Our customers' lasers, spectrometers and jacketed reactors need liquid at a steady temperature, often where there is no cooling water.
We want a mobile, air-cooled recirculating chiller that stands beside or under a bench.

1. Remove 2.5 kW from water or 50/50 glycol at 20 °C, in a room at 25 °C. Set points run from -5 to 60 °C.
2. Deliver at least 10 L/min into a free loop. The user can set the pressure limit from 2 to 5 bar. The reservoir holds at least 3.5 L.
3. Supply, return and drains are 1/2 NPT female, at the rear.
4. Run from one 230 V, 60 Hz, 16 A outlet and meet IEC 61010-1. Provide a 9-pin RS-232 port at the rear and a USB-A socket at the front.
5. Fit a bay 500 mm wide, 750 mm deep and 620 mm high, hoses and mains lead excluded. Dry mass is 85 kg at most.
6. Filling, controls and air filter are reached from the front.
7. In a dusty workshop the air filter needs no attention for 18 months.
8. Liquid spilled while filling must not reach live parts.
9. People lean on it: 200 N on the top, and a 50 N sideways push with the brakes on.
10. The pump's wearing parts can be changed without opening the refrigerant circuit.
11. The refrigerant is non-flammable, with a global warming potential below 750.
12. We expect 2,000 a year at a works cost of no more than 1,900 euros.

We have machining, sheet-metal, welding, wiring and assembly shops. Regular suppliers cover castings, forgings, pressings, extrusions, springs, tube and wire work, gears, plastic and rubber mouldings, thermoforming, foam, coatings, circuit boards and refrigeration parts.

## Design

**Heat, amps and a narrow bay**

The bay and the outlet set the limits. I aim for 2.9 kW of cooling. The pump puts up to 0.25 kW into the liquid, so about 2.65 kW is left for the 2.5 kW load, a thin margin that only a test can confirm. A 1 hp compressor takes up to 1.5 kW, so the condenser must give off 2.9 + 1.5 = 4.4 kW. The current is 10 A for the compressor, 2.5 A for the pump and 1 A for the 24 V supply: 13.5 A from a 16 A outlet.

Heating to 60 °C could come from an electric element. But at low load the compressor must keep running, or the temperature swings, and a 1 kW element beside it brings the total to 17.8 A. I use a solenoid valve that passes hot gas straight to the evaporator. It serves both heating and low load and draws 8 W. The refrigerant is R513A, because R134a is over the warming limit.

The condenser stands upright behind the front grille. It has four rows of eleven 9.52 mm tubes and 168 fins per row, on a face of 267 x 300 mm. Each fin has two sides of 21.7 x 300 mm less its holes, which gives 7.7 m² in all. I estimate condensing at 27 K above the room. Two rows with the same surface would need a face of about 400 x 400 mm. The bay would take that, but a 250 mm fan would cover only 31 % of it, against 61 % here, so it needs a larger and dearer fan. A 250 mm fan behind the coil pulls air through it, and a shroud reaches forward to the bulkhead so that the air has to come through the filter. The air leaves by 258 slots in the sides and rear, about 91,000 mm² against the fan's 49,000 mm².

Behind the fan the deck carries the compressor, 156 mm wide, and the pump motor, 130 mm wide. That is 286 mm of the 373 mm between the side frames, and the evaporator takes the rear left corner. A tank beside them would make the cabinet wider, so it goes on a shelf at 400 mm. Its floor is then 0.2 m above the pump's inlet, which keeps the pump flooded.

**Much pressure, little flow**

Five bar at 10 L/min suits a centrifugal pump badly. Taking the pressure as half of density times rim speed squared, the rim must run at 32 m/s. At 3,450 rpm that is a 175 mm wheel, which mostly churns. I choose a turbine pump. A 64 mm bronze impeller, with vanes on both sides of its rim, drives the liquid round a ring channel again and again. The free channel is 2 x 8 x 1.5 mm at the faces plus 2 x 6.2 mm at the rim, about 36 mm². With the liquid at roughly half the rim speed of 11.6 m/s, that gives 12 to 14 L/min. The power at 6.2 bar is estimated at 245 W, so a 250 W motor has little to spare. Cold glycol takes more, so the motor's load must be measured with it at the highest pressure setting before the motor is settled.

Casing and cover are forged brass, milled where they fit. The casing bolts to a standard IEC 71 motor face. A face seal closes the shaft. What it weeps is thrown off by a slinger and drops out of a slot before the motor. Cover, impeller and seal come out through a hatch in the rear panel.

The pressure limit is a sprung poppet on a 7 mm seat in a brass manifold, spilling to the return side. The stainless spring has 1.1 mm wire, 10 mm outside diameter and five active coils, about 3.6 N/mm. The adjuster compresses it between 1.5 and 6.5 mm, so it opens at 5.4 to 23.4 N over 38.5 mm², or 1.4 to 6.1 bar. The adjuster gets as hot as the liquid, so it carries a plastic knob.

Liquid runs from the return port through the plate evaporator to the tank, then to the pump and the supply port. The tank evens out the temperature ahead of the pump, and a probe in the supply passage also sees the pump's heat.

**Dust and water**

A washable pad is cheap, but in a dusty workshop it needs somebody every few weeks. I fit a 6.2 m roll of polyester web in a cassette, and a small gear motor winds on a clean length each month. About 277 mm lies between the guide rods, so the roll gives some 22 changes. The motor's 0.7 N m becomes 0.93 N m through the 30:40 gears, which is still 41 N of pull when the upper roll has grown to 45 mm. The grille comes off four magnets, and the cassette then pulls forward out of mesh.

The filler neck, screen and power key sit on a 45 degree fascia. A grommet closes the gap round the neck, and the film over the key is unbroken, so spills run off outside. Inside, an upright steel wall with a sealed foot divides the shelf: tank on the right, electrics on the left. It stops 0.3 mm under the top and so props it when someone leans there. Toothed washers bite through the paint and earth the screwed panels.

**How it is made**

The base carries the machines and is 2.5 mm S355, bent at 1.5 times its thickness. Most panels are 1.2 or 1.5 mm steel, punched or laser-cut, bent and powder-coated, because 2,000 a year does not pay for press tools of this size. Most threads in thin sheet go in extruded collars.

The cost aim decides the tank. A welded stainless tank is dear in labour, and an injection-moulded one needs two tools and a long watertight seam. Rotational moulding in HDPE gives a closed tank from one cheap tool. Its sizes are loose, so the 45 mm neck passes a 51 mm hole in the fascia, and the screws of the tank's feet sit in slots. The fascia, cassette frame, cap and gears are injection-moulded, with draft and even walls. Compressor, evaporator, valves, fan, motors, castors and electrical units are bought.

Assembly starts with the base, castors and bulkhead, then the condenser, shroud and fan, then the pump, valve bracket and compressor. The loaded shelf follows, and the rear panel with evaporator and manifold. Most of the pipework is brazed aside, pushed in from the left and joined. The circuit is leak-tested, evacuated and charged before the cold lines are lagged. Hoses, wiring, fascia, covers, cassette and grille come last.

**Check against the brief**

The stronger castors, the shorter regulator spring and the drip tray with its deck changes, all named below, are not yet in the model that follows, and it cannot be released without all three.

1. Cooling and set points: to be tested, also for warm air coming round again in a closed bay.
2. Flow: 12 to 14 L/min by estimate, to be tested. Pressure limit: met for the opening point, 1.4 to 6.1 bar. The pressure rises further when the whole flow spills, by about 1 bar at the low end, so with the loop shut the lowest limit is about 2.4 bar and the 2 bar setting is missed. A spring 1 mm shorter takes off 3.6 N over 38.5 mm², or 0.9 bar, and so opens at 0.5 to 5.1 bar; the 2 bar setting is then to be tested with the loop shut, and the 5 bar setting for its opening point, as springs scatter by more than the 0.1 bar to spare. Reservoir: met, about 4 L to the neck's lip.
3. Ports: met, four 1/2 NPT female.
4. Supply: met, 13.5 A. IEC 61010-1: to be tested. Data sockets: met, a 9-pin D-sub for RS-232 at the rear and a USB-A at the front.
5. Size: met. It is 381 mm wide, or 457 mm with both brake pedals swung outward, and 554 mm high. From pull to backed-out knob it is 666 mm deep, or 682 mm with the pedals forward. Mass: met. I budget 69 kg, but the bought units' masses are estimates and could bring it to 73 kg. 
6. Front access: met for filling, screen, power key and filter. Missed for the pressure knob and the mains breaker, which are at the rear. The tank stands in the knob's way and the breaker would bring mains wiring to the fascia, so I ask the buyer whether both may stay there.
7. Filter: 22 monthly changes by length. The dust load per change is to be tested.
8. Spills: to be tested.
9. Leaning: missed at the castors. On an uneven floor two diagonal ones carry the full 77 kg and the 200 N, about 49 kg each against a 40 kg rating, so stronger castors are needed. Brakes: to be tested. Tipping: met. With the wheels swivelled inward, the push at full height and the 200 N at the top's edge make 50 x 0.554 + 200 x 0.09 = 46 N m, against 69 x 9.81 x 0.1 = 68 N m from a weight near the middle. Whether the 1.2 mm top takes the 200 N without a dent is to be tested.
10. Pump service: met, through the rear hatch, whose 116 mm opening passes the 105 mm cover.
11. Refrigerant: met with R513A, which is non-flammable (class A1) and has a warming potential of about 630 against 750.
12. Cost: not costed. The parts list and shop hours must be priced against the 1,900 euros before release. The moulded tank, plain sheet work and bought units serve it; the motorised filter works against it.

Two more weak spots remain. At -5 °C in a 25 °C room the face of the 6 mm lagging comes to about 12 °C, so it sweats above roughly 45 % humidity, and that water leaves through holes in the base. Someone could slip on it, so a removable tray must hang under the base. How much it has to hold is to be worked out, and the hole beside the rear right castor has to move. The deck also needs a bead of sealant along its edges and round the castor nuts, or the evaporator's water runs off there and misses the tray. And when the unit is pushed backwards into its bay, the front castors trail and carry the brake pedals underneath. A short pull forward brings them out.

design.py (build123d, millimetres) builds the pieces and their assembly, and ends with product, the parts list, where each made piece names the folder of its shop programs. Its other words: bodies: what moves as one, the first standing still; joins: how the copies of a body hold; joints: a tree, each at 0 in the pose drawn; stops: copies that meet at the end of a range; couples: gears, screws, belts and cables; followers: pushed along until they touch; springs: their two ends; order: each copy with the way it comes from, and how far; show: about six seconds of the product at work; yearly: how many are made in a year; spec: the ratings, loads, sizes and flows of such a product; harnesses: wires and cables with their ends, holds and runs, cut to length; fills: oil, gas, sand, potting or vacuum in a vessel, not drawn. Part 1 of 4:

FILE: design.py
"""Air-cooled recirculating chiller, 2.9 kW. The grille's face is y = 0; panels and pipes are drawn in the cabinet's frame."""
from math import acos, asin, atan2, cos, degrees, radians, sin, sqrt, tan

from build123d import *
from build123d.topology import SkipClean


RIGHT, BACK, UP = Vector(1, 0, 0), Vector(0, 1, 0), Vector(0, 0, 1)
LEFT, FRONT, DOWN = -RIGHT, -BACK, -UP
O = Vector()
CUT = Mode.SUBTRACT
LOW = (Align.CENTER, Align.CENTER, Align.MIN)
SIDES = (-1, 1)

# Cabinet
HALF, HEIGHT, HEM = 190.5, 554, 38
DEPTH = 640
SKIN, SHEET, BASE_T = 1.2, 1.5, 2.5
BASE_R = 1.5 * BASE_T  # inside the bends of the base, which is S355
DIMPLE, DIMPLE_D, COLLAR = 2.7, 10, 1.3  # sunk seats of the side screws; tapped collars
FRAME = HALF - SKIN - DIMPLE
WALL_Y, REAR_Y = 72, DEPTH - SHEET  # bulkhead's front face, rear panel's inner face
BASE_Y, SKIRT_Z, SHELF_Z, SHELF_LIP = 16, 54, 400, 18
FLANGE = 24
BEVEL, TOP_BEVEL, SIDE_TOP, LIP_Y = 8, 16, 515, 9
VENT, VENT_PITCH = (6, 60), (11, 68)
CLEAR = {3: 3.4, 4: 4.5, 5: 5.5, 6: 6.6}

# Castors
WHEEL_D, WHEEL_W, CASTOR_H, TRAIL, STEM = 50, 18, 70, 22, 10
DECK = CASTOR_H + BASE_T
CASTORS = [Vector(s * 123, y, CASTOR_H) for y in (85, 570) for s in SIDES]
CASTOR_TURN = -66
AXLE = Vector(TRAIL, 0, WHEEL_D / 2 - CASTOR_H)
PEDAL_PIN, PEDAL_TIP, PEDAL_SWING = Vector(-4, 0, -12), Vector(-105, 0, HEM - 4 - CASTOR_H), 12  # swivelled forward, the tread stands 20 before the grille
CAM_ARM, CAM_R, CAM_W, CAM_HEEL = 22, 1.5, 10, 16  # the pedal's case-hardened cam snaps over the nose of a sprung bolt
BOLT_W, BOLT_L, BOLT_FLANK, BOLT_R, BOLT_FLOOR, BOLT_TRAVEL = 11.4, 22, 40, 1, 5, 2
CROWN_D, CASE_BORE, CASE_WALL, CASE_LAP = 36, BOLT_W + 0.2, 2, 8
BOLT_WIRE, BOLT_SPRING_D, BOLT_COILS, BOLT_FREE = 1.6, 9, 7, 23.5
BOLT_FITTED = BOLT_L - BOLT_FLOOR + BOLT_TRAVEL
CAM = LEFT.rotate(Axis.Y, PEDAL_SWING / 2) * CAM_ARM
BOLT = Plane(PEDAL_PIN + RIGHT * (CAM.X + CAM.Z * tan(radians(BOLT_FLANK)) - CAM_R / cos(radians(BOLT_FLANK))), x_dir=UP, z_dir=LEFT).location

# Grille
GRILLE_TOP, MESH, MESH_PITCH, MESH_COUNT, MESH_Z = 472, 6.35, 8.9, (38, 40), 247
NOTCH_TOP, NOTCH_HALF, LEDGE_HALF = 45.4, 163.5, 162
PULL_W, PULL_H, PULL_BAR, PULL_OPEN, PULL_PROUD = 78, 36, 8, 21.5, 4.5
PULL = Plane((0, 0, GRILLE_TOP + 2.5), x_dir=RIGHT, z_dir=FRONT)
PULL_PEGS = [(x, -29.5) for x in (-24, 0, 24)]
CATCH_X, CATCH_Z = 175, (100, 430)

# Fascia: x across, y up the slope, z out of it
SLOPE_Z, LIP_Z, FASCIA_WALL, FASCIA_DEEP, FILM = 475, 461, 3, 20, 0.3
SLOPE = Plane((0, LIP_Y, SLOPE_Z), x_dir=RIGHT, z_dir=FRONT + UP)
BROW_Y = LIP_Y + HEIGHT - SLOPE_Z
BROW_LAND, BROW_LAND_SIZE = Pos(0, BROW_Y + 8.4, HEIGHT), (358, 10, 4)  # a land in place of a feather edge
ROW, KEY_X, CAP_X = 56, -116, 110
SCREEN, SCREEN_GLASS, SCREEN_DEEP = (95, 54), (105.5, 67.5), 8.5
KEY, KEY_FLANGE, KEY_TRAVEL, KEY_BOARD_Z, BOARD_T = 18.5, -4.6, 0.3, -10, 1.6
KEY_CROWN, KEY_PAD = 0.6, 7  # the unbroken film lies on the key's crown and bends over the rest
KEY_FLOAT = 0.4  # the flange stands clear of the fascia, so that a high switch is not held pressed
USB_RIM, USB_AT = (18, 9), Vector(0, LIP_Y, 468)
USB = (15.4, 7.4)  # the cut-out
BOSS_DEEP, BOSS_ROW, BOSS_X = 26, 95, (-174, -72, 174)
RIB_X, RIB_T, RIB_DEEP = (-174, -72, 72, 174), 2, 46  # ribs lead a push on the fascia into the bulkhead
SCREEN_BOSSES = [(s * 58, ROW + t * 30) for s in SIDES for t in SIDES]
KEY_BOARD, KEY_BOSS_X = (44, 32), 17
CAP_D, CAP_H, CAP_GAP, CAP_WALL = 64, 22.5, 3, 2.5
CAP_MAGNET, CAP_BEAD, REED_AT = (59, 53, 4), 1, (39, 0, -FASCIA_WALL)  # with the cap off, the reed switch cuts the UV lamp
NECK_D, NECK_PITCH, NECK_THREAD, NECK_DEEP, GASKET_T, GASKET_SQUEEZE = 45, 4, 19, 85, 2, 0.25
NECK_HOLE = NECK_D + 6  # room for the moulded tank's scatter
NECK_RIM = CAP_GAP + CAP_H - CAP_WALL - GASKET_T + GASKET_SQUEEZE
FILL = SLOPE.location * Pos(CAP_X, ROW)

# Filter cassette
WEB_W, ROLL_D, ROLL_Z, TAKE_Z = 295, 45, 126, 394
WEB_T, SPINDLE_Y, SPINDLE_D, SPINDLE_BORE, SPINDLE_L = 0.2, 36, 20, 16, 300
CASSETTE_HALF, CASSETTE_Z, CASSETTE_DEEP, CASSETTE_WALL, CASSETTE_RIM = 153.5, (74, 421.5), 60, 3, 4.5
JOURNAL, JOURNAL_L, STUB_L, STUB_SEAT, STUB_PRESS, PRESS, PIN_AT = 17, 5, 14, 16.2, 0.3, 0.08, 8
MODULE, GEAR_TEETH, PINION_TEETH, GEAR_W, MESH_ANGLE = 1.5, 40, 30, 6, 18
GEAR_X = -SPINDLE_L / 2 - JOURNAL_L
PINION_AT = Vector(GEAR_X, SPINDLE_Y, TAKE_Z) + BACK.rotate(Axis.X, MESH_ANGLE) * MODULE * (GEAR_TEETH + PINION_TEETH) / 2
DRIVE = Plane(PINION_AT + RIGHT * 12, x_dir=UP, z_dir=LEFT)  # the gear motor's face
DRIVE_OFF, DRIVE_HOLES = 7, [(s * 13.4, -0.75) for s in SIDES]
LEAF_T, LEAF_L, LEAF_ROOT, LEAF_SCREW_Z = 0.2, 44, (63.5, 94), 84
MAGNETS = [Vector(s * 100, WALL_Y, 400) for s in SIDES]
GUIDE_D, GUIDE_Z, PANES, BAR = 6, (108, 385), 6, 2.5  # two rods lay the web on the barred window
GUIDES = [Vector(-CASSETTE_HALF, WALL_Y - CASSETTE_WALL - 2 * WEB_T - GUIDE_D / 2, z) for z in GUIDE_Z]

# Condenser and fan
FINS, FIN_PITCH, FIN_T, FIN_SIZE = 168, 1.6, 0.15, (21.7, 300)
TUBE_D, TUBE_WALL, TUBE_PITCH, ROWS, ROW_TUBES, U_TURN = 9.52, 0.7, 25.4, 4, 11, 17
COIL = Vector(0, 123, 238)
COIL_HALF = ((FINS - 1) * FIN_PITCH + FIN_T) / 2
COIL_FLANGE, COIL_SCREW_X, COIL_SCREW_Z, TUBE_END = 153, 145, 120, 141
COIL_DEEP = COIL.Y - WALL_Y - SHEET
WINDOW = (266, 288)
SHROUD_Y, FAN_W, FAN_D, FAN_L, FAN_HOLES = 194, 260, 250, 75, 230
FAN = Plane((0, SHROUD_Y, COIL.Z), x_dir=LEFT, z_dir=BACK)
CIRCUIT = [COIL + Vector(0, ((ROWS - 1) / 2 - row) * sin(radians(60)), (-1) ** row * (k - (ROW_TUBES - 1.5) / 2)) * TUBE_PITCH
           for row in range(ROWS) for k in range(ROW_TUBES)]  # in the order of flow, against the air; 4.4 kW condense 27 K above the room

# Refrigerant circuit
LINE_D, LINE_WALL, LINE_R, SUCTION_D, SUCTION_R, SERVICE_D = 7.94, 0.8, 16, 12.7, 25, 6.35
PIPE_X, STUB_X, LOOP_Z, SOCKET, BRAZE_GAP = -170, -135, 375, 8, 0.06
LOOP_Y, RISER_Y, BYPASS_Z = 385, 312, 215
COMPRESSOR, FOOT_H = Vector(-42, 400, DECK), 14.5
COMPRESSOR_FEET = [COMPRESSOR + (s * 62, t * 112, 0) for s in SIDES for t in SIDES]
DISCHARGE, SUCTION, PROCESS = Vector(STUB_X, 330, 275), Vector(STUB_X, 470, 250), Vector(STUB_X, 350, 242)
EVAPORATOR, EVAPORATOR_SIZE, EVAPORATOR_R = Vector(-120, 577.5, 237), (55, 76, 206), 16
EVAPORATOR_STUDS = [EVAPORATOR + UP * s * 30 for s in SIDES]
BOIL_IN, BOIL_OUT = (Vector(STUB_X, EVAPORATOR.Y - 21, EVAPORATOR.Z + s * 86) for s in SIDES)
WATER_OUT, WATER_IN = (EVAPORATOR + (EVAPORATOR_SIZE[0], 21, s * 86) for s in SIDES)
HOT_TEE, COLD_TEE = (Vector(PIPE_X, y, BOIL_IN.Z) for y in (200, 510))
TEE_STOP, VALVE_STOP, LINK_L = 5, 13, 52
HOT_VALVE, EXPANSION = HOT_TEE + BACK * (TEE_STOP + LINK_L + VALVE_STOP), COLD_TEE + FRONT * (TEE_STOP + LINK_L + VALVE_STOP)
DRIER, DRIER_D, DRIER_STOP = Vector(PIPE_X, 362, CIRCUIT[-1].Z), 30, 47
CUT_OUT, SERVICE = (DRIER + (0, s * 28, 16) for s in SIDES)
BRACKET_X, BRACKET_Y, BRACKET_TOP, LUG_T = PIPE_X + 17, (244, 466), 152, 2
VALVE_HOLES, CLIP_HOLE = [Vector(BRACKET_X - PIPE_X - LUG_T, s * 16, -14) for s in SIDES], Vector(BRACKET_X - PIPE_X - LUG_T, 0, 24)


def across(p, x=PIPE_X):
    return Vector(x, p.Y, p.Z)


LINES = {  # loops in the discharge and suction lines take the compressor's shaking
    "discharge": [DISCHARGE + RIGHT * SOCKET, across(DISCHARGE), (PIPE_X, DISCHARGE.Y, LOOP_Z), (PIPE_X, HOT_TEE.Y, LOOP_Z), HOT_TEE + UP * TEE_STOP],
    "condenser": [HOT_TEE + DOWN * TEE_STOP, (PIPE_X, HOT_TEE.Y, CIRCUIT[0].Z), across(CIRCUIT[0]), across(CIRCUIT[0], SOCKET - TUBE_END)],
    "liquid": [across(CIRCUIT[-1], SOCKET - TUBE_END), across(CIRCUIT[-1]), DRIER + FRONT * DRIER_STOP],
    "valve": [DRIER + BACK * DRIER_STOP, (PIPE_X, EXPANSION.Y, DRIER.Z), EXPANSION + DOWN * VALVE_STOP],
    "hot gas": [HOT_VALVE + BACK * VALVE_STOP, (PIPE_X, RISER_Y, HOT_VALVE.Z), (PIPE_X, RISER_Y, BYPASS_Z), (PIPE_X, COLD_TEE.Y, BYPASS_Z), COLD_TEE + UP * TEE_STOP],
    "evaporator": [COLD_TEE + BACK * TEE_STOP, across(BOIL_IN), BOIL_IN + RIGHT * SOCKET],
    "suction": [BOIL_OUT + RIGHT * SOCKET, across(BOIL_OUT), Vector(PIPE_X, LOOP_Y, LOOP_Z), (PIPE_X, LOOP_Y, SUCTION.Z), across(SUCTION), SUCTION + RIGHT * SOCKET],
    "link": [O, UP * LINK_L],
    "hairpin": [(-TUBE_END, 0, 0), (COIL_HALF + U_TURN, 0, 0), (COIL_HALF + U_TURN, 0, TUBE_PITCH), (-TUBE_END, 0, TUBE_PITCH)],
    "return": [(SOCKET - TUBE_END, 0, 0), (-TUBE_END - U_TURN, 0, 0), (-TUBE_END - U_TURN, 0, TUBE_PITCH), (SOCKET - TUBE_END, 0, TUBE_PITCH)],
}
LINE_STOCK = {name: (LINE_D, LINE_WALL, LINE_R) for name in LINES} | {
    "suction": (SUCTION_D, LINE_WALL, SUCTION_R), "hairpin": (TUBE_D, TUBE_WALL, TUBE_PITCH / 2), "return": (LINE_D, LINE_WALL, TUBE_PITCH / 2)}

# Pipe threads: major diameter, pitch, length
NPT_1_2 = (21.3, 1.814, 14)  # supply, return and drain: 1/2 NPT in bought adapters
RP_3_8, RP_1_4, RP_1_8 = (16.66, 1.337, 11), (13.16, 1.337, 10), (9.73, 0.907, 7)  # inside: Rp ports of ISO 7-1, sealed with thread sealant

# Manifold and regulator, depths from the rear panel
MANIFOLD = Vector(106, REAR_Y, 465)
MANIFOLD_HALF, MANIFOLD_DEEP, MANIFOLD_Z, PORT_X = 58, 68, (-20, 15), 40
RETURN_DEEP, SUPPLY_DEEP, PROBE_DEEP = REAR_Y - WATER_IN.Y, 55, 32
MANIFOLD_HOLES = [Vector(s * 11, 0, t * 10) for s in SIDES for t in SIDES]
SEAT_D, SEAT_DEEP, CHAMBER_D, ADJUST_THREAD = 7, 46, 13, (16, 1.5, 15)
ADJUST_NOSE, ADJUST_IN, ADJUST_OUT, ADJUST_RING, ADJUST_STEM = 24.5, 3.5, 1.5, 21.5, 12
KNOB_D, KNOB_H, KNOB_SHAFT, KNOB_DEEP, KNOB_FLUTES, KNOB_GAP = 15, 16, 6, 13, 18, 0.5  # push-on knob for a 6 mm knurled shaft: the screw gets as hot as the liquid
KNOB_Z = SHEET + ADJUST_IN + KNOB_GAP
CUP_FLOOR, CUP_RIM = 7, 17
LEAD_IN, LEAD_ANGLE = 0.5, 30  # for the O-ring
SPRING_WIRE, SPRING_D, SPRING_COILS, SPRING_FREE = 1.1, 10, 5, 17.5
SPRING_FITTED, LIFT = (SEAT_DEEP - ADJUST_NOSE - z for z in (CUP_FLOOR, CUP_RIM))
PORTS, PORT_L = [MANIFOLD + RIGHT * s * PORT_X for s in SIDES], 21  # return, supply
REGULATOR = Plane(MANIFOLD, x_dir=LEFT, z_dir=BACK).location

# Turbine pump: z along the shaft from the motor's face, y up
IMPELLER_D, IMPELLER_T, END_PLAY, SHAFT_D, SHAFT_KEY, KEYWAY = 64, 6, 0.1, 12, 4, 7.8
VANES, VANE_SLOT, VANE_ROOT, VANE_DEEP, BALANCE_R = 36, 3, 27, 2.5, 10
CASING_D, CASING_T, COVER_T, FORGE_DRAFT, PUMP_PCD = 105, 42, 14, 3, 85  # flange, bolt circle, pilot and feet: IEC 60072 frame 71, B34 (FT85)
CHANNEL_R, CHANNEL_W, CHANNEL_DEEP, LAND = 30, 8, 1.5, 35  # 14 L/min free; 245 W at 6.2 bar
PORT_Z, PORT_TOP, PORT_D, RISER_D = 25, 58, 9, 11
SEAL_D, SEAL_Z, CLIP_Z, PILOT_D, PILOT_L = 26, 16.5, 33, 70, 3
LANTERN_D, LANTERN_L, WEEP_W, SLINGER_Z, MOTOR_SHAFT_D = 60, 11.5, 20, 5, 14  # what the seal weeps is flung off and falls out below
GROOVE_R, GROOVE_W, GROOVE_DEEP = 36.6, 2, 1.15
POCKET_Z = CASING_T - IMPELLER_T - 2 * END_PLAY
KEYWAY_Z = POCKET_Z - 1  # the impeller floats on its key
BOOT_Z = (18, CASING_T + COVER_T + 8)
PUMP_PORTS = [(s * CHANNEL_R * sin(radians(LAND)), CHANNEL_R * cos(radians(LAND))) for s in SIDES]
PUMP_BOLTS = [(s * PUMP_PCD / sqrt(8), t * PUMP_PCD / sqrt(8)) for s in SIDES for t in SIDES]
MOTOR_H, MOTOR_FEET = 71, [(s * 56, z) for s in SIDES for z in (-45, -135)]
PUMP = Plane((115, REAR_Y - SUPPLY_DEEP - PORT_Z, DECK + MOTOR_H), x_dir=LEFT, z_dir=BACK)
PUMP_IN, PUMP_OUT = (PUMP.from_local_coords((x, PORT_TOP, PORT_Z)) for x, _ in PUMP_PORTS)
DRAIN_R, DRAIN_L, SUMP, SHAFT_ROOM, TAIL_ROOT = 27.5, 33, (13.5, 3), (13, 2), 34
DRAIN = PUMP.from_local_coords((0, -DRAIN_R, CASING_T + COVER_T))
DRAINS = [DRAIN, Vector(WATER_OUT.X + 22, DRAIN.Y, WATER_OUT.Z)]  # the two low points: pump and evaporator
HATCH_OPEN, HATCH_X, HATCH_Z = 116, (36, 182), (78, 222)

# Tank and hoses
TANK_X, TANK_Y, TANK_Z, TANK_WALL, TANK_R = (20, 164), (82, 412), (SHELF_Z + 6, 528), 4, 10
FOAM, FOAM_TAPE = 6, 3  # closed-cell lagging on all that runs cold
TANK_FEET = [Vector(x, y, SHELF_Z) for x in (85, 142) for y in (287, 390)]  # behind the fan, where a key reaches; the front lies on its jacket
TANK_OUT, TANK_IN = Vector(PUMP_IN.X, 322, TANK_Z[0]), Vector(44, TANK_Y[1], 455)
ROOF_HOLES, ROOF_D, SPIGOT_D = [Vector(x, y, TANK_Z[1]) for x, y in ((50, 215), (94, 365), (138, 290))], 22, 16  # probe, lamp, breather
HOSE_BORE, HOSE_D, HOSE_R, BARB_L, BARB_HEX = 13, 19, 48, 28, 8
RETURN_BARB, SUPPLY_BARB = (MANIFOLD + (s * PORT_X, -deep, MANIFOLD_Z[0]) for s, deep in zip(SIDES, (RETURN_DEEP, SUPPLY_DEEP)))
GALLERIES = [(Vector(s * MANIFOLD_HALF, -deep, 0), RIGHT * s) for s, deep in zip(SIDES, (RETURN_DEEP, SUPPLY_DEEP))]
BARBS = [(PUMP_IN, UP), (PUMP_OUT, UP), (RETURN_BARB, DOWN), (SUPPLY_BARB, DOWN)]
HOSE_HOLE = Vector(TANK_IN.X, 530, SHELF_Z)
HOSES = {
    "return": [RETURN_BARB + DOWN * 10, across(WATER_IN, RETURN_BARB.X), WATER_IN + RIGHT * FOAM],
    "chilled": [WATER_OUT + RIGHT * (TAIL_ROOT + 2), across(WATER_OUT, 40), HOSE_HOLE + DOWN * 70, Vector(TANK_IN.X, HOSE_HOLE.Y, TANK_IN.Z), TANK_IN + BACK * FOAM],
    "feed": [TANK_OUT + DOWN * FOAM, TANK_OUT + DOWN * 85, PUMP_IN + UP * 84, PUMP_IN + UP * 10],
    "supply": [PUMP_OUT + UP * 10, PUMP_OUT + UP * 90, SUPPLY_BARB + DOWN * 75, SUPPLY_BARB + DOWN * 10],
}
DECK_DRAINS = [Vector(p.X, p.Y - 18, DECK) for p in (PUMP_OUT, TANK_OUT)]

# Electrics
BOARD, BOARD_SIZE, STANDOFF_L = Vector(-98, 225, SHELF_Z - SHEET + 10), (160, 120), 10
BOARD_HOLES = [(s * (BOARD_SIZE[0] / 2 - 5), t * (BOARD_SIZE[1] / 2 - 5)) for s in SIDES for t in SIDES]
SUPPLY, SUPPLY_SIZE = Vector(-128, 425, SHELF_Z), (97, 159, 30)
RELAYS = [Vector(-45, y, SHELF_Z) for y in (440, 545)]
INLET, BREAKER, SERIAL = Vector(-150, DEPTH, 490), Vector(-90, DEPTH, 490), Vector(-30, DEPTH, 510)
ROCKER_SWING, ROCKER_STEM, POLES = 16, (5.4, 17.5), (-4, 4)  # each pole has a sprung plunger that snaps over the ridge of its contact blade
RIDGE_DEEP, RIDGE_SLOPE, BLADE_HALF, BLADE_W, BLADE_T = 20, 20, 7, 4, 0.8
PLUNGER_D, PLUNGER_L, PLUNGER_TRAVEL = 3.2, 8, 1.5
PLUNGER_WIRE, PLUNGER_COILS, PLUNGER_FREE, PLUNGER_FITTED = 0.35, 8, 11, 8.5
PLUNGER_SEAT = (RIDGE_DEEP * cos(radians(RIDGE_SLOPE)) - PLUNGER_D / 2) / cos(radians(RIDGE_SLOPE + ROCKER_SWING / 2)) - PLUNGER_L
PLUNGER_WAY = DOWN.rotate(Axis.X, -ROCKER_SWING / 2)
BLADE = [(y, -RIDGE_DEEP - BLADE_T / cos(radians(RIDGE_SLOPE)) - abs(y) * tan(radians(RIDGE_SLOPE))) for y in (-BLADE_HALF, 0, BLADE_HALF)]
EARTH = Vector(-160, 585, SHELF_Z)
EARTH_TIERS = [EARTH + UP * 4.6 * k for k in range(3)]  # washer and nut each; the inlet's ring lies on the first nut, the loads' on the second
SPLASH_X, SPLASH_Y, SPLASH_TOP = 4, (78, 634), HEIGHT - SKIN - 0.3  # it props the top cover when that is leant on
GROMMET_D, BRIDGE = 20, (24, 5, 4)
SHELF_TIES = [Vector(x, y, SHELF_Z) for x, y in ((-100, 146), (-68, 320), (-105, 550))]
WALL_TIES = [Vector(SPLASH_X - SHEET, y, 470) for y in (340, 440, 540)]
GROMMETS = [(Vector(-75, WALL_Y, 455), BACK), (Vector(-125, 318, SHELF_Z), DOWN), (Vector(-40, 370, SHELF_Z), DOWN),
            (Vector(SPLASH_X, 585, 520), LEFT), (Vector(SPLASH_X, 165, 534), LEFT)]

# Screws: standard, places under the heads, the way the heads face
M4 = "ISO7380 M4x6"
BASE_SEATS = [(y, SKIRT_Z) for y in (160, 490)]
WALL_SEATS, REAR_SEATS = ([(y, z) for z in (270, 480)] for y in (WALL_Y + 14, DEPTH - 14))
COIL_SEATS = [(s * COIL_SCREW_X, COIL.Z + t * COIL_SCREW_Z) for s in SIDES for t in SIDES]
SCREWS = {
    "Ledge screw": (M4, [(s * 50, BASE_Y - SKIN, SKIRT_Z) for s in SIDES], FRONT),
    "Bulkhead screw": (M4, [(s * 80, WALL_Y + 12, DECK + SHEET) for s in SIDES], UP),
    "Rear screw": (M4, [(s * 165, DEPTH, SKIRT_Z) for s in SIDES], BACK),
    "Shelf front screw": (M4, [(x, WALL_Y, 429) for x in (-60, 174)], FRONT),
    "Shelf rear screw": (M4, [(s * 165, DEPTH, SHELF_Z + 10) for s in SIDES], BACK),
    "Top screw": (M4, [(s * 130, DEPTH + SKIN, 540) for s in SIDES], BACK),
    "Left screw": (M4, [(-FRAME - SKIN, y, z) for y, z in BASE_SEATS + WALL_SEATS + REAR_SEATS], LEFT),
    "Right screw": (M4, [(FRAME + SKIN, y, z) for y, z in BASE_SEATS + WALL_SEATS + REAR_SEATS], RIGHT),
    "Condenser screw": (M4, [(x, WALL_Y, z) for x, z in COIL_SEATS], FRONT),
    "Shroud screw": (M4, [(x, COIL.Y + COIL_DEEP + SHEET, z) for x, z in COIL_SEATS], BACK),
    "Fan screw": ("ISO7380 M4x10", [(s * FAN_HOLES / 2, SHROUD_Y + 4, COIL.Z + t * FAN_HOLES / 2) for s in SIDES for t in SIDES], BACK),
    "Evaporator screw": (M4, [(EVAPORATOR.X - 18, DEPTH, EVAPORATOR.Z + s * 35) for s in SIDES], BACK),
    "Drive bracket screw": (M4, [(DRIVE.origin.X + dx, WALL_Y, 448) for dx in (10, 28)], FRONT),
    "Splash wall screw": (M4, [(SPLASH_X - 12, y, SHELF_Z + SHEET) for y in (140, 320, 610)], UP),
    "Relay screw": (M4, [p + (0, s * 30, 2) for p in RELAYS for s in SIDES], UP),
    "Tank screw": (M4, [p + DOWN * SHEET for p in TANK_FEET], DOWN),
    "Hatch screw": (M4, [(x, DEPTH + SKIN, z) for x, z in ((46, 100), (46, 190), (160, 212))], BACK),
    "Valve bracket screw": (M4, [(BRACKET_X + 16, p.Y, DECK + BASE_T) for p in (HOT_VALVE, DRIER, EXPANSION)], UP),
    "Valve screw": (M4, [p + hole for p in (HOT_VALVE, EXPANSION) for hole in VALVE_HOLES] + [DRIER + CLIP_HOLE], LEFT),
    "Manifold screw": ("ISO7380 M5x10", [MANIFOLD + p + BACK * SHEET for p in MANIFOLD_HOLES], BACK),
    "Compressor bolt": ("ISO4017 M6x35", [p + UP * 24 for p in COMPRESSOR_FEET], UP),  # set with thread locker
    "Motor bolt": ("ISO4017 M6x16", [PUMP.from_local_coords((x, 7 - MOTOR_H, z)) for x, z in MOTOR_FEET], UP),
    "Pump screw": ("ISO4762 M6x70", [PUMP.from_local_coords((x, y, CASING_T + COVER_T)) for x, y in PUMP_BOLTS], BACK),
    "Drive screw": ("ISO7045 M3x4", [DRIVE.from_local_coords((x, y, SHEET)) for x, y in DRIVE_HOLES], LEFT),
    "Supply screw": ("ISO7045 M3x4", [SUPPLY + (s * 38.5, t * 58.5, -SHEET) for s in SIDES for t in SIDES], DOWN),
    "Board screw": ("ISO7045 M3x6", [BOARD + (x, y, BOARD_T) for x, y in BOARD_HOLES], UP),
    "Fascia screw": ("TAPPING 3.5x13", [SLOPE.from_local_coords((x, BOSS_ROW, -BOSS_DEEP - SHEET)) for x in BOSS_X], -SLOPE.z_dir),
    "Screen screw": ("TAPPING 2.9x8", [SLOPE.from_local_coords((x, y, -SCREEN_DEEP - BOARD_T)) for x, y in SCREEN_BOSSES], -SLOPE.z_dir),
    "Key board screw": ("TAPPING 2.9x8", [SLOPE.from_local_coords((KEY_X + s * KEY_BOSS_X, ROW, KEY_BOARD_Z - BOARD_T)) for s in SIDES], -SLOPE.z_dir),
    "Tensioner screw": ("TAPPING 2.9x6.5", [(x, LEAF_ROOT[0] - LEAF_T, LEAF_SCREW_Z) for x in (-110, 0, 110)], FRONT),
}
TOOTHED, SPRUNG = ("toothed lock washer M4, DIN 6798 A", 8, 4.3, 0.5), ("spring lock washer M6, DIN 127 B", 11.8, 6.1, 1.6)  # name, outside, bore, thickness
WASHERS = {  # the teeth bite through the paint, and so earth each panel from the shelf
    **{f"{n} screw": TOOTHED for n in ("Shelf front", "Shelf rear", "Rear", "Top", "Left", "Right", "Fan", "Hatch")},
    "Motor bolt": SPRUNG, "Pump screw": SPRUNG, "Compressor bolt": ("large washer M6, ISO 7093", 18, 6.4, 1.6), "Supply screw": ("washer M3, ISO 7089", 7, 3.2, 0.5),
}
HEADS = {"ISO7380 M4": (7.6, 2.2), "ISO7380 M5": (9.5, 2.75), "ISO7045 M3": (5.6, 2.4), "ISO4762 M6": (10, 6), "ISO4017 M6": (10, 4),
         "TAPPING 3.5": (6.6, 2.9), "TAPPING 2.9": (5.5, 2.4)}
PILOT = {3.5: 2.8, 2.9: 2.3}
CLINCH = {4: (5.4, 7.9, 2), 6: (8.7, 11, 4)}  # self-clinching nuts: shank, body, height
BASE_NUTS = [Vector(p.X, p.Y, CASTOR_H) for name in ("Compressor bolt", "Motor bolt") for p in SCREWS[name][1]]


# Features, added to the part that is being built
def seat(at, way, x_dir=None):
    return Plane(at, x_dir=x_dir, z_dir=way).location


def block(x, y, z, mode=Mode.ADD):
    with Locations(Vector(sum(x), sum(y), sum(z)) / 2):
        Box(*(abs(b - a) for a, b in (x, y, z)), mode=mode)


def rods(points, way, d, length, mode=Mode.ADD):
    with Locations(*[seat(p, way) for p in points]):
        Cylinder(d / 2, length, align=LOW, mode=mode)


def bores(points, way, *steps):
    """Stepped holes: (diameter, depth from the mouth)."""
    for d, depth in steps:
        rods(points, way, d, depth, CUT)


def tapped(thread):
    """The two steps of a tapped hole."""
    d, pitch, length = thread
    core = d - pitch * (1.25 if thread in (RP_3_8, RP_1_4, RP_1_8) else 1)
    return (d, length), (round(core, 1), length + 2 * pitch)


def prism(plane, span, outline, mode=Mode.ADD):
    """An outline on XY, XZ or YZ, between two coordinates of the third axis."""
    way = Vector([abs(c) for c in plane.z_dir])
    if isinstance(outline, list):
        outline = Face(Wire.make_polygon(outline))
    extrude(Pos(way * min(span)) * plane.location * outline, abs(span[1] - span[0]), dir=way, mode=mode)


def fold(plane, span, line, t, r=None):
    """Sheet bent along a line, with the metal on the line's left and an inside radius r."""
    p = [Vector(q) for q in line]
    lefts = [UP.cross(b - a).normalized() for a, b in zip(p, p[1:])]
    far = [q + (a + b) * t / (1 + a.dot(b)) for q, a, b in zip(p, lefts[:1] + lefts, lefts + lefts[-1:])]
    with BuildSketch() as section:
        Polygon(*p, *far[::-1], align=None)
        for near, other, a, b in zip(p[1:], far[1:], lefts, lefts[1:]):
            for corner, outer in ((near, a.cross(b).Z > 0), (other, a.cross(b).Z < 0)):
                fillet(section.vertices().sort_by_distance(corner)[0], (r or t) + t * outer)
    prism(plane, span, section.sketch)


def turned(*profile, mode=Mode.ADD):
    """A profile of (radius, z), revolved about z."""
    revolve(Face(Wire.make_polygon([(r, 0, z) for r, z in profile])), Axis.Z, mode=mode)


def hexagon(across_flats, z0, z1):
    with BuildSketch() as section:
        RegularPolygon(across_flats / 2, 6, major_radius=False)
    prism(Plane.XY, (z0, z1), section.sketch)


def rounded(w, h, r, at=(0, 0)):
    with BuildSketch() as section:
        with Locations(at):
            RectangleRounded(w, h, r)
    return section.sketch


def shank(standard):
    return [float(n) for n in standard.split()[1].lstrip("M").split("x")]


def clearance(name, depth):
    standard, points, way = SCREWS[name]
    rods(points, -way, CLEAR.get(shank(standard)[0], shank(standard)[0] + 0.5), depth, CUT)


def under(name, depth):
    """The places where a set of screws enters the piece that it draws on."""
    _, points, way = SCREWS[name]
    return [Vector(p) - way * depth for p in points], -way


def collars(points, way, t, d=4):
    """Extruded and tapped holes."""
    rods(points, way, d + t, t + COLLAR)
    rods(points, way, d, t + COLLAR, CUT)


def bridges(points, way, lengthwise=BACK):
    """Lanced bridges for cable ties."""
    length, w, h = BRIDGE
    arch = [(-length / 2, 0), (h - length / 2, h), (length / 2 - h, h), (length / 2, 0)]
    with BuildPart(mode=Mode.PRIVATE) as strip:
        prism(Plane.XZ, (-w / 2, w / 2), arch + [(x, z - SHEET) for x, z in arch[::-1]])
    with Locations(*[seat(p, way, lengthwise) for p in points]):
        Box(length, w, 2 * SHEET, mode=CUT)
        add(strip.part)


def vents(plane, count):
    with BuildSketch(plane) as slots:
        with GridLocations(*VENT_PITCH, *count):
            SlotOverall(VENT[1], VENT[0], rotation=90)
    extrude(slots.sketch, -SHEET, mode=CUT)


def barb(z):
    """A tail for 13 mm hose, standing on z."""
    teeth = [p for k in range(3) for p in ((6.5, z + 7 + 7 * k), (7.15, z + 7 + 7 * k))]
    turned((0, z), (6.5, z), *teeth, (6.4, z + BARB_L), (0, z + BARB_L))


def bent_tube(points, d, wall, r):
    with BuildPart() as tube:
        with BuildLine() as path:
            FilletPolyline(*points, radius=r) if len(points) > 2 else Line(*points)
        with BuildSketch(Plane(points[0], z_dir=Vector(points[1]) - points[0])):
            Circle(d / 2)
            Circle(d / 2 - wall, mode=CUT)
        sweep(path=path.wire())
    return tube.part


# Cabinet
def make_base():
    bend = BASE_R + BASE_T
    with BuildPart() as base:
        fold(Plane.XZ, (BASE_Y + bend, REAR_Y - bend), [(FRAME, HEM), (FRAME, DECK), (-FRAME, DECK), (-FRAME, HEM)], BASE_T, BASE_R)
        fold(Plane.YZ, (bend - FRAME, FRAME - bend), [(REAR_Y, HEM), (REAR_Y, DECK), (BASE_Y, DECK), (BASE_Y, HEM)], BASE_T, BASE_R)
        bores(CASTORS, UP, (STEM + 0.5, BASE_T))
        for name, depth in (("Ledge screw", SKIN), ("Bulkhead screw", SHEET), ("Rear screw", SHEET), ("Valve bracket screw", BASE_T)):
            bores(*under(name, depth), (4, BASE_T))
        bores(DECK_DRAINS, DOWN, (STEM + 0.5, BASE_T))
        bores(BASE_NUTS, UP, (CLINCH[6][0], BASE_T))
        for s in SIDES:
            bores([(s * FRAME, y, z) for y, z in BASE_SEATS], LEFT * s, (4, BASE_T))
    return base.part


def make_ledge():
    bend = 2 * SKIN
    with BuildPart() as ledge:
        fold(Plane.XZ, (-1, BASE_Y - bend), [(-LEDGE_HALF, NOTCH_TOP), (-LEDGE_HALF, HEM), (LEDGE_HALF, HEM), (LEDGE_HALF, NOTCH_TOP)], SKIN)
        fold(Plane.YZ, (bend - LEDGE_HALF, LEDGE_HALF - bend), [(-1, HEM), (BASE_Y, HEM), (BASE_Y, SKIRT_Z + 8)], SKIN)
        clearance("Ledge screw", SKIN)
    return ledge.part


def make_bulkhead():
    bend, foot = 2 * SHEET, DECK + 2 * SHEET
    knee = SLOPE_Z - LIP_Y + WALL_Y - BOSS_DEEP * sqrt(2)  # above it, the wall lies parallel to the fascia
    top = HEIGHT - SKIN - 0.1  # the top cover rests here
    with BuildPart() as wall:
        fold(Plane.YZ, (-179.5, 179.5), [(WALL_Y + top - knee, top), (WALL_Y, knee), (WALL_Y, foot)], SHEET)
        block((bend - FRAME, FRAME - bend), (WALL_Y, WALL_Y + SHEET), (foot, 494))
        fold(Plane.YZ, (-108, 108), [(WALL_Y, 90), (WALL_Y, DECK), (WALL_Y + 20, DECK)], SHEET)
        fold(Plane.XY, (125, 494), [(-FRAME, WALL_Y + FLANGE), (-FRAME, WALL_Y), (FRAME, WALL_Y), (FRAME, WALL_Y + FLANGE)], SHEET)
        prism(Plane.XZ, (WALL_Y, WALL_Y + SHEET), Pos(0, COIL.Z) * Face.make_rect(*WINDOW), CUT)
        block((CAP_X - 29, CAP_X + 29), (WALL_Y, 130), (444, HEIGHT), CUT)  # filler neck
        block((GEAR_X - GEAR_W - 1.5, GEAR_X + 1.5), (WALL_Y, WALL_Y + SHEET), (PINION_AT.Z - 23, PINION_AT.Z + 23), CUT)  # keeps the pinion on its shaft
        bores([GROMMETS[0][0]], BACK, (GROMMET_D, SHEET))
        for name in ("Bulkhead screw", "Shelf front screw", "Condenser screw", "Drive bracket screw", "Fascia screw"):
            clearance(name, SHEET)
        for s in SIDES:
            collars([(s * FRAME, y, z) for y, z in WALL_SEATS], LEFT * s, SHEET)
    return wall.part


def make_rear_panel():
    flat = FRAME - 2 * SHEET
    with BuildPart() as panel:
        fold(Plane.XY, (DECK + 4, 525), [(FRAME, DEPTH - FLANGE), (FRAME, DEPTH), (-FRAME, DEPTH), (-FRAME, DEPTH - FLANGE)], SHEET)
        block((-flat, flat), (REAR_Y, DEPTH), (HEM, 525))
        block((-179, 179), (REAR_Y, DEPTH), (525, HEIGHT - 3))
        for name in ("Rear screw", "Shelf rear screw", "Evaporator screw", "Manifold screw"):
            clearance(name, SHEET)
        for name in ("Top screw", "Hatch screw"):
            collars(*under(name, SKIN), SHEET)
        for s in SIDES:
            collars([(s * FRAME, y, z) for y, z in REAR_SEATS], LEFT * s, SHEET)
        bores(PORTS, BACK, (19, SHEET))
        bores([MANIFOLD], BACK, (ADJUST_STEM + 0.7, SHEET))
        bores([(DRAINS[1].X, REAR_Y, DRAINS[1].Z)], BACK, (34, SHEET))
        prism(Plane.XZ, (REAR_Y, DEPTH), Pos(PUMP.origin.X, PUMP.origin.Z) * Face.make_rect(HATCH_OPEN, HATCH_OPEN), CUT)
        for at, size in ((INLET, (32, 24)), (BREAKER, (22, 30)), (SERIAL, (24, 12))):
            prism(Plane.XZ, (REAR_Y, DEPTH), Pos(at.X, at.Z) * Face.make_rect(*size), CUT)
        vents(Plane((30, DEPTH, 305), x_dir=LEFT, z_dir=BACK), (25, 2))
        vents(Plane((BREAKER.X, DEPTH, 446), x_dir=UP, z_dir=BACK), (4, 2))
    return panel.part


def make_hatch():
    """The pump's cover, impeller and seal come out this way."""
    with BuildPart() as hatch:
        block(HATCH_X, (DEPTH, DEPTH + SKIN), HATCH_Z)
        bores([(DRAIN.X, DEPTH, DRAIN.Z)], BACK, (34, SKIN))
        clearance("Hatch screw", SKIN)
    return hatch.part


def make_shelf():
    low, front, bend = SHELF_Z - SHEET, WALL_Y + SHEET, 2 * SHEET
    half, lip, bay = FRAME - 3, SHELF_Z + SHELF_LIP, (-78, 127)  # the filter drive stands in the bay
    with BuildPart() as shelf:
        fold(Plane.XZ, (front + bend, REAR_Y - bend), [(-half, lip), (-half, low), (half, low), (half, lip)], SHEET)
        fold(Plane.YZ, (bend - half, half - bend), [(front, 437), (front, low), (REAR_Y, low), (REAR_Y, lip)], SHEET)
        block((-half, bay[0]), (front, bay[1]), (low, 437), CUT)
        block((44, 168), (564, 622), (low, SHELF_Z), CUT)  # hoses; the wet side drains here, behind the pump's motor
        bores([HOSE_HOLE, TANK_OUT + DOWN * FOAM], DOWN, (HOSE_D + 2 * FOAM - 1, SHEET))  # the lagging plugs these
        for name, depth in (("Shelf front screw", SHEET), ("Shelf rear screw", SHEET), ("Splash wall screw", SHEET), ("Relay screw", 2)):
            collars(*under(name, depth), SHEET)
        clearance("Supply screw", SHEET)
        with BuildSketch(*[Plane(p) for p in TANK_FEET]) as slots:  # these centre the neck in its grommet
            SlotOverall(10, CLEAR[4], rotation=90)
        extrude(slots.sketch, -SHEET, mode=CUT)
        bores([(BOARD.X + x, BOARD.Y + y, low) for x, y in BOARD_HOLES], UP, (4.2, SHEET))
        bores([EARTH], DOWN, (4, SHEET))
        bores([at for at, _ in GROMMETS[1:3]], DOWN, (GROMMET_D, SHEET))
        bridges(SHELF_TIES[:2], UP)
        bridges(SHELF_TIES[2:], UP, RIGHT)
    return shelf.part


def make_splash_wall():
    with BuildPart() as wall:
        fold(Plane.XZ, SPLASH_Y, [(SPLASH_X - 20, SHELF_Z), (SPLASH_X, SHELF_Z), (SPLASH_X, SPLASH_TOP)], SHEET)
        prism(Plane.YZ, (SPLASH_X - SHEET, SPLASH_X), [(SPLASH_Y[0], SPLASH_TOP - 52), (SPLASH_Y[0] + 52, SPLASH_TOP), (SPLASH_Y[0], SPLASH_TOP)], CUT)
        clearance("Splash wall screw", SHEET)
        bores([at for at, _ in GROMMETS[3:]], LEFT, (GROMMET_D, SHEET))
        bridges(WALL_TIES, LEFT)
    return wall.part


def make_splash_seal():
    with BuildPart() as seal:
        block((SPLASH_X, SPLASH_X + FOAM), (WALL_Y + 2 * SHEET, REAR_Y - SHEET), (SHELF_Z, SHELF_Z + 10))
    return seal.part


def make_side(s=1):
    knee = SLOPE_Z - LIP_Y - BEVEL * sqrt(2) - 1  # the sloping edge follows the fascia's bevel
    front, r = LIP_Y + 2 * SKIN, DIMPLE_D / 2
    seats = [(HALF, y, z) for y, z in BASE_SEATS + WALL_SEATS + REAR_SEATS]
    with BuildPart() as side:
        prism(Plane.YZ, (HALF - SKIN, HALF), [(front, HEM), (DEPTH, HEM), (DEPTH, SIDE_TOP), (SIDE_TOP - knee, SIDE_TOP), (front, knee + front)])
        fold(Plane.XY, (HEM, LIP_Z - 4), [(CATCH_X - 8, LIP_Y), (HALF, LIP_Y), (HALF, 30)], SKIN)
        for start, mode in ((SKIN, Mode.ADD), (0, CUT)):
            with Locations(*[seat(Vector(p) + LEFT * start, LEFT) for p in seats]):
                Cone(r + DIMPLE, r, DIMPLE, align=LOW, mode=mode)
        bores(seats, LEFT, (CLEAR[4], DIMPLE + SKIN))
        collars([(CATCH_X, LIP_Y, z) for z in CATCH_Z], BACK, SKIN)
        vents(Plane((HALF, 440, 235), x_dir=BACK, z_dir=RIGHT), (26, 4))
    return side.part if s > 0 else mirror(side.part, Plane.YZ)


def make_top():
    half, low = HALF - SKIN, SIDE_TOP - 10
    nose = BROW_Y + FASCIA_WALL * sqrt(2)  # the front flange hooks under the fascia
    edge = [(half, low), (half, HEIGHT - TOP_BEVEL), (half - BEVEL, HEIGHT)]
    with BuildPart() as top:
        fold(Plane.XZ, (nose + 2 * SKIN * tan(radians(22.5)), DEPTH - SKIN), edge + [(-x, z) for x, z in edge[::-1]], SKIN)
        fold(Plane.YZ, (-178, 178), [(DEPTH + SKIN, 532), (DEPTH + SKIN, HEIGHT), (nose, HEIGHT), (nose - 7, HEIGHT - 7)], SKIN)
        clearance("Top screw", SKIN)
    return top.part


def make_grille():
    flat, corner, top = HALF - 0.5 - BEVEL, 2 * SKIN * tan(radians(22.5)), GRILLE_TOP - 2 * SKIN
    slot = PULL_W / 2 - PULL_BAR + 2.2
    with BuildPart() as grille:
        fold(Plane.XY, (HEM, top), [(-flat - BEVEL, BEVEL), (-flat, 0), (flat, 0), (flat + BEVEL, BEVEL)], SKIN)
        for s in SIDES:
            fold(Plane.YZ, (s * (PULL_W / 2 + 0.3), s * (flat - corner)), [(BEVEL, GRILLE_TOP), (0, GRILLE_TOP), (0, 460)], SKIN)
        prism(Plane.XZ, (0, SKIN), [(-NOTCH_HALF - 2.5, HEM), (NOTCH_HALF + 2.5, HEM), (NOTCH_HALF, NOTCH_TOP), (-NOTCH_HALF, NOTCH_TOP)], CUT)
        block((-slot, slot), (0, SKIN), (PULL.origin.Z - PULL_OPEN - 2.2, top), CUT)
        bores([PULL.from_local_coords(p) for p in PULL_PEGS], BACK, (3.5, SKIN))
        face = grille.faces().filter_by(Plane.XZ).sort_by(Axis.Y)[0]
        cell = Wire.make_rect(MESH, MESH, Plane.XZ)
        mesh = [cell.moved(Pos(c.position.X, 0, MESH_Z + c.position.Y)) for c in GridLocations(MESH_PITCH, MESH_PITCH, *MESH_COUNT).local_locations]
        extrude(face, SKIN, dir=BACK, mode=CUT)
        with SkipClean():
            extrude(Face(face.outer_wire(), face.inner_wires() + mesh), SKIN, dir=BACK, clean=False)
    return grille.part


def make_pull(staked=True):
    def u(half, deep, r, z=0):
        with BuildSketch(Plane.XY.offset(z)) as shape:
            Rectangle(2 * half, deep, align=(Align.CENTER, Align.MAX))
            fillet(shape.vertices().group_by(Axis.Y)[0], r)
        return shape.sketch

    inner = PULL_W / 2 - PULL_BAR
    with BuildPart() as pull:
        extrude(u(PULL_W / 2, PULL_H, 8), PULL_PROUD, taper=2)
        chamfer(pull.edges().group_by(Axis.Z)[-1], 1)
        extrude(Pos(0, -2) * u(PULL_W / 2 - 2, PULL_H - 4, 6), PULL_PROUD - 2, taper=2, mode=CUT)
        extrude(Pos(0, -1) * u(inner + 2, PULL_OPEN + 1, 9), PULL_PROUD - 1.5, taper=-2)
        extrude(u(inner + 2, PULL_OPEN + 2, 9), -BEVEL, taper=1)  # the fingers hook behind this sill
        for reach in (PULL_PROUD, -BEVEL):
            extrude(Pos(0, 2) * u(inner, PULL_OPEN + 2, 7), reach, taper=-1, mode=CUT)
        with Locations(*[seat((x, y, PULL_PROUD - 2), DOWN) for x, y in PULL_PEGS]):
            Cone(1.57, 1.52 if staked else 1.47, PULL_PROUD - 2 + SKIN + (0 if staked else 3.3), align=LOW)
        if staked:
            rods([(x, y, -SKIN) for x, y in PULL_PEGS], DOWN, 5, 1.2)
    return pull.part


def make_catch():
    with BuildPart() as catch:
        rods([O], UP, 13, LIP_Y - SKIN)
        rods([O], DOWN, 4, 6)
    return catch.part


# Fascia
def fascia_form(inset):
    """The fascia's outer form, or its hollow."""
    half, draft = HALF - SKIN - 0.6 - inset, tan(radians(1.5))
    edge = [(half + (FASCIA_DEEP - BEVEL) * draft, -FASCIA_DEEP), (half, -BEVEL - 0.41 * inset), (half - BEVEL + 0.59 * inset, -inset)]
    with BuildPart() as form:
        prism(Plane.XZ, (-20, 130), edge + [(-x, z) for x, z in edge[::-1]])
        cabinet = SLOPE.location.inverse()
        cuts = [((0, LIP_Y + inset, 0), FRONT), ((0, 0, LIP_Z), DOWN), ((0, BROW_Y + 5, 0), BACK), ((0, 0, HEIGHT), UP)]
        for s in SIDES:
            way = Vector(s * TOP_BEVEL, 0, BEVEL).normalized()
            cuts.append((Vector(s * (HALF - SKIN - BEVEL), 0, HEIGHT) - way * inset, way))
        for at, way in cuts:
            split(bisect_by=Plane(cabinet * seat(at, way)), keep=Keep.BOTTOM)
    return form.part

def fascia_rib():
    """Its edge lies on the bulkhead, above and below the knee."""
    knee, tip = (WALL_Y - LIP_Y - 0.1) * sqrt(2) - BOSS_DEEP, RIB_T / 2 - (RIB_DEEP - FASCIA_WALL) * tan(radians(0.5))
    foot = knee + BOSS_DEEP - RIB_DEEP
    with BuildPart() as rib:
        prism(Plane.YZ, (-RIB_T, RIB_T), [(8, -FASCIA_WALL), (BOSS_ROW + 1, -FASCIA_WALL), (BOSS_ROW, -BOSS_DEEP), (knee, -BOSS_DEEP), (foot, -RIB_DEEP), (foot - 4, -RIB_DEEP)])
        prism(Plane.XZ, (0, 2 * BOSS_ROW), [(-RIB_T / 2, -FASCIA_WALL), (RIB_T / 2, -FASCIA_WALL), (tip, -RIB_DEEP), (-tip, -RIB_DEEP)], Mode.INTERSECT)
    return rib.part


def make_fascia():
    cabinet = SLOPE.location.inverse()
    with BuildPart() as fascia:
        add(fascia_form(0))
        add(fascia_form(FASCIA_WALL), mode=CUT)
        with Locations(cabinet * Pos(USB_AT)):
            Box(USB[0], 2 * FASCIA_WALL, USB[1], mode=CUT)
        with Locations(cabinet * BROW_LAND):
            Box(*BROW_LAND_SIZE, mode=CUT)
        for size, x in ((SCREEN_GLASS, 0), ((KEY, KEY), KEY_X)):
            prism(Plane.XY, (-FASCIA_WALL, 0), rounded(size[0] + 0.5, size[1] + 0.5, 1, (x, ROW)), CUT)
        bores([(CAP_X, ROW, 0)], DOWN, (NECK_HOLE, FASCIA_WALL))
        with Locations(*[(x, 0) for x in RIB_X]):
            add(fascia_rib())
        for places, deep, screw, floor in (([(x, BOSS_ROW) for x in BOSS_X], BOSS_DEEP, 3.5, 3), (SCREEN_BOSSES, SCREEN_DEEP, 2.9, 1.5),
                                           ([(KEY_X + s * KEY_BOSS_X, ROW) for s in SIDES], -KEY_BOARD_Z, 2.9, 2.5)):
            with Locations(*[(x, y, -deep) for x, y in places]):
                Cone(screw + 0.1, screw + 0.1 + (deep - FASCIA_WALL) / 80, deep - FASCIA_WALL, align=LOW)
                Cone(PILOT[screw] / 2, PILOT[screw] / 2 - deep / 100, deep - floor, align=LOW, mode=CUT)
    return fascia.part


def make_overlay():
    with BuildPart() as film:
        with BuildSketch():
            with Locations((0, ROW + 1.5)):
                RectangleRounded(354, 103, 1)
            with Locations((0, ROW)):
                RectangleRounded(*SCREEN, 0.5, mode=CUT)
            with Locations((CAP_X, ROW)):
                Circle(NECK_HOLE / 2, mode=CUT)
        extrude(amount=FILM)
    return film.part


def make_key():
    with BuildPart() as key:
        prism(Plane.XY, (KEY_FLANGE, -FASCIA_WALL - KEY_FLOAT), rounded(KEY + 4, KEY + 4, 2))
        extrude(Pos(0, 0, -FASCIA_WALL - KEY_FLOAT) * rounded(KEY, KEY, 1), FASCIA_WALL + KEY_FLOAT - KEY_CROWN, taper=1)
        turned((0, -KEY_CROWN), (KEY / 2 - 1, -KEY_CROWN), (KEY_PAD / 2, 0), (0, 0))
        extrude(Pos(0, 0, KEY_FLANGE) * rounded(KEY - 3, KEY - 3, 1), 2.8, taper=1, mode=CUT)
        with Locations((0, 0, KEY_BOARD_Z + 5)):
            Cone(1, 1.1, 4, align=LOW)  # bears on the switch
    return key.part


def make_key_board():
    with BuildPart() as board:
        with BuildSketch():
            RectangleRounded(*KEY_BOARD, 2)
            with GridLocations(2 * KEY_BOSS_X, 0, 2, 1):
                Circle(1.6, mode=CUT)
        extrude(amount=BOARD_T)
    return board.part


def make_switch():
    with BuildPart() as body:
        block((-3, 3), (-3, 3), (0, 3.5))
        with GridLocations(7, 4.5, 2, 2):
            Box(2, 0.7, 0.3, align=LOW)
        bores([(0, 0, 3.5)], DOWN, (3.7, 0.8 + KEY_TRAVEL))
    return body.part


def make_switch_button():
    with BuildPart() as button:
        rods([(0, 0, 2.7)], UP, 3.5, 2.3)
    return button.part


def make_screen():
    with BuildPart() as screen:
        prism(Plane.XY, (-SCREEN_DEEP, 0), rounded(*SCREEN_GLASS, 1, (0, ROW)))
        prism(Plane.XY, (-SCREEN_DEEP - BOARD_T, -SCREEN_DEEP), rounded(124, 68, 2, (0, ROW)))
        block((-46, 46), (ROW - 26, ROW + 22), (-14, -SCREEN_DEEP))  # controller and sockets
        bores([(x, y, -SCREEN_DEEP) for x, y in SCREEN_BOSSES], DOWN, (3.2, BOARD_T))
    return screen.part


def make_usb_socket():
    """USB-A mouth, 12.5 x 5.1, in a snap-in holder whose rim takes the plug's push."""
    w, h = USB[0] / 2 - 0.1, USB[1] / 2 - 0.1
    with BuildPart() as socket:
        prism(Plane.XZ, (-1, 0), Face.make_rect(*USB_RIM))
        block((-w, w), (0, 18), (-h, h))
        block((-w - 0.6, w + 0.6), (FASCIA_WALL, FASCIA_WALL + 1.5), (-2, 2))
        block((-6.25, 6.25), (-1, 8), (-2.55, 2.55), CUT)
        block((-5.5, 5.5), (-0.5, 8), (0.3, 2.1))
    return socket.part


def make_neck_grommet():
    """Its lip closes the fascia round the neck, so that spills run off outside."""
    r, lip = NECK_HOLE / 2 + 0.2, NECK_D / 2 - 0.5
    with BuildPart() as grommet:
        turned((lip, 1.5), (r + 2.5, 1.5), (r + 2.5, FILM), (r, FILM), (r, -FASCIA_WALL), (r + 0.5, -FASCIA_WALL), (r - 1.2, -FASCIA_WALL - 2), (r - 1.2, FILM), (lip, FILM))
    return grommet.part


def make_reed_switch():
    with BuildPart() as reed:
        block((-11.5, 11.5), (-3, 3), (-6, 0))
    return reed.part


def make_cap():
    ceiling, r, ring, back = CAP_H - CAP_WALL, CAP_D / 2, CAP_MAGNET[0] / 2, CAP_BEAD + CAP_MAGNET[2]
    with BuildPart() as cap:
        turned((r, 0), (r - 0.4, CAP_H - 3.5), (r - 4, CAP_H), (0, CAP_H), (0, ceiling), (NECK_D / 2, ceiling), (NECK_D / 2, 2.5), (NECK_D / 2 + 3.1, 2.5),
               (NECK_D / 2 + 3.4, ceiling), (r - 4.2, ceiling), (r - 3.2, CAP_H - 4),
               (ring - 0.5, back), (ring, back), (ring + 0.04, CAP_BEAD), (ring - 0.35, CAP_BEAD - 0.05), (ring + 0.1, 0))  # a bead keeps the magnet in
        with BuildSketch(Plane.XY.offset(CAP_H)):  # moulded relief: a vessel, its level and an arrow
            with Locations((0, 1)):
                Rectangle(25, 25)
            for y, h in ((7.5, 13), (-5.25, 10.5)):
                with Locations((0, y)):
                    Rectangle(23, h, mode=CUT)
            Polygon((0, 4), (2.5, 8), (0.6, 8), (0.6, 13), (-0.6, 13), (-0.6, 8), (-2.5, 8), align=None)
        extrude(amount=0.3)
    return cap.part


def make_gasket():
    with BuildPart() as gasket:
        Cylinder(NECK_D / 2 + 0.3, GASKET_T, align=LOW)
    return gasket.part


# Tank
def tank_outline(inset=0):
    """Seen from the side; the front slopes square to the neck."""
    (y0, y1), (z0, z1) = [(a + inset, b - inset) for a, b in (TANK_Y, TANK_Z)]
    rise = SLOPE_Z - LIP_Y - (NECK_DEEP + inset) * sqrt(2)
    return [(y0, z0), (y0, y0 + rise), (z1 - rise, z1), (y1, z1), (y1, z0)]


def tank_form(inset):
    """The tank's outer form, or its room."""
    with BuildPart() as form:
        prism(Plane.YZ, (TANK_X[0] + inset, TANK_X[1] - inset), tank_outline(inset))
        fillet(form.edges(), TANK_R - inset)
    return form.part


NECK_FOOT = (FILL * Pos(0, 0, -NECK_DEEP)).position
TANK_HOLES = [([NECK_FOOT], -SLOPE.z_dir, NECK_D + 1), ([TANK_IN], FRONT, SPIGOT_D), ([TANK_OUT], UP, SPIGOT_D), (ROOF_HOLES, DOWN, ROOF_D)]


def make_tank():
    with BuildPart() as tank:
        add(tank_form(0))
        add(tank_form(TANK_WALL), mode=CUT)
        for points, way, d in TANK_HOLES:
            bores(points, way, (d, TANK_WALL))
    return tank.part


def make_neck():
    r, foot = NECK_D / 2, -NECK_DEEP
    with BuildPart() as neck:
        turned((r - 4, NECK_RIM), (r - 2.6, NECK_RIM), (r, NECK_RIM - 1.5), (r, NECK_RIM - NECK_THREAD), (r + 1, foot + 3), (r + 5, foot + 3), (r + 5, foot),
               (r + 0.45, foot), (r + 0.4, foot - 3), (r - 2, foot - 3))
    return neck.part


def make_spigot():
    with BuildPart() as spigot:
        rods([(0, 0, -TANK_WALL)], UP, SPIGOT_D, TANK_WALL)
        rods([O], UP, 26, 3)
        barb(3)
        bores([(0, 0, -TANK_WALL)], UP, (10, 40))
    return spigot.part
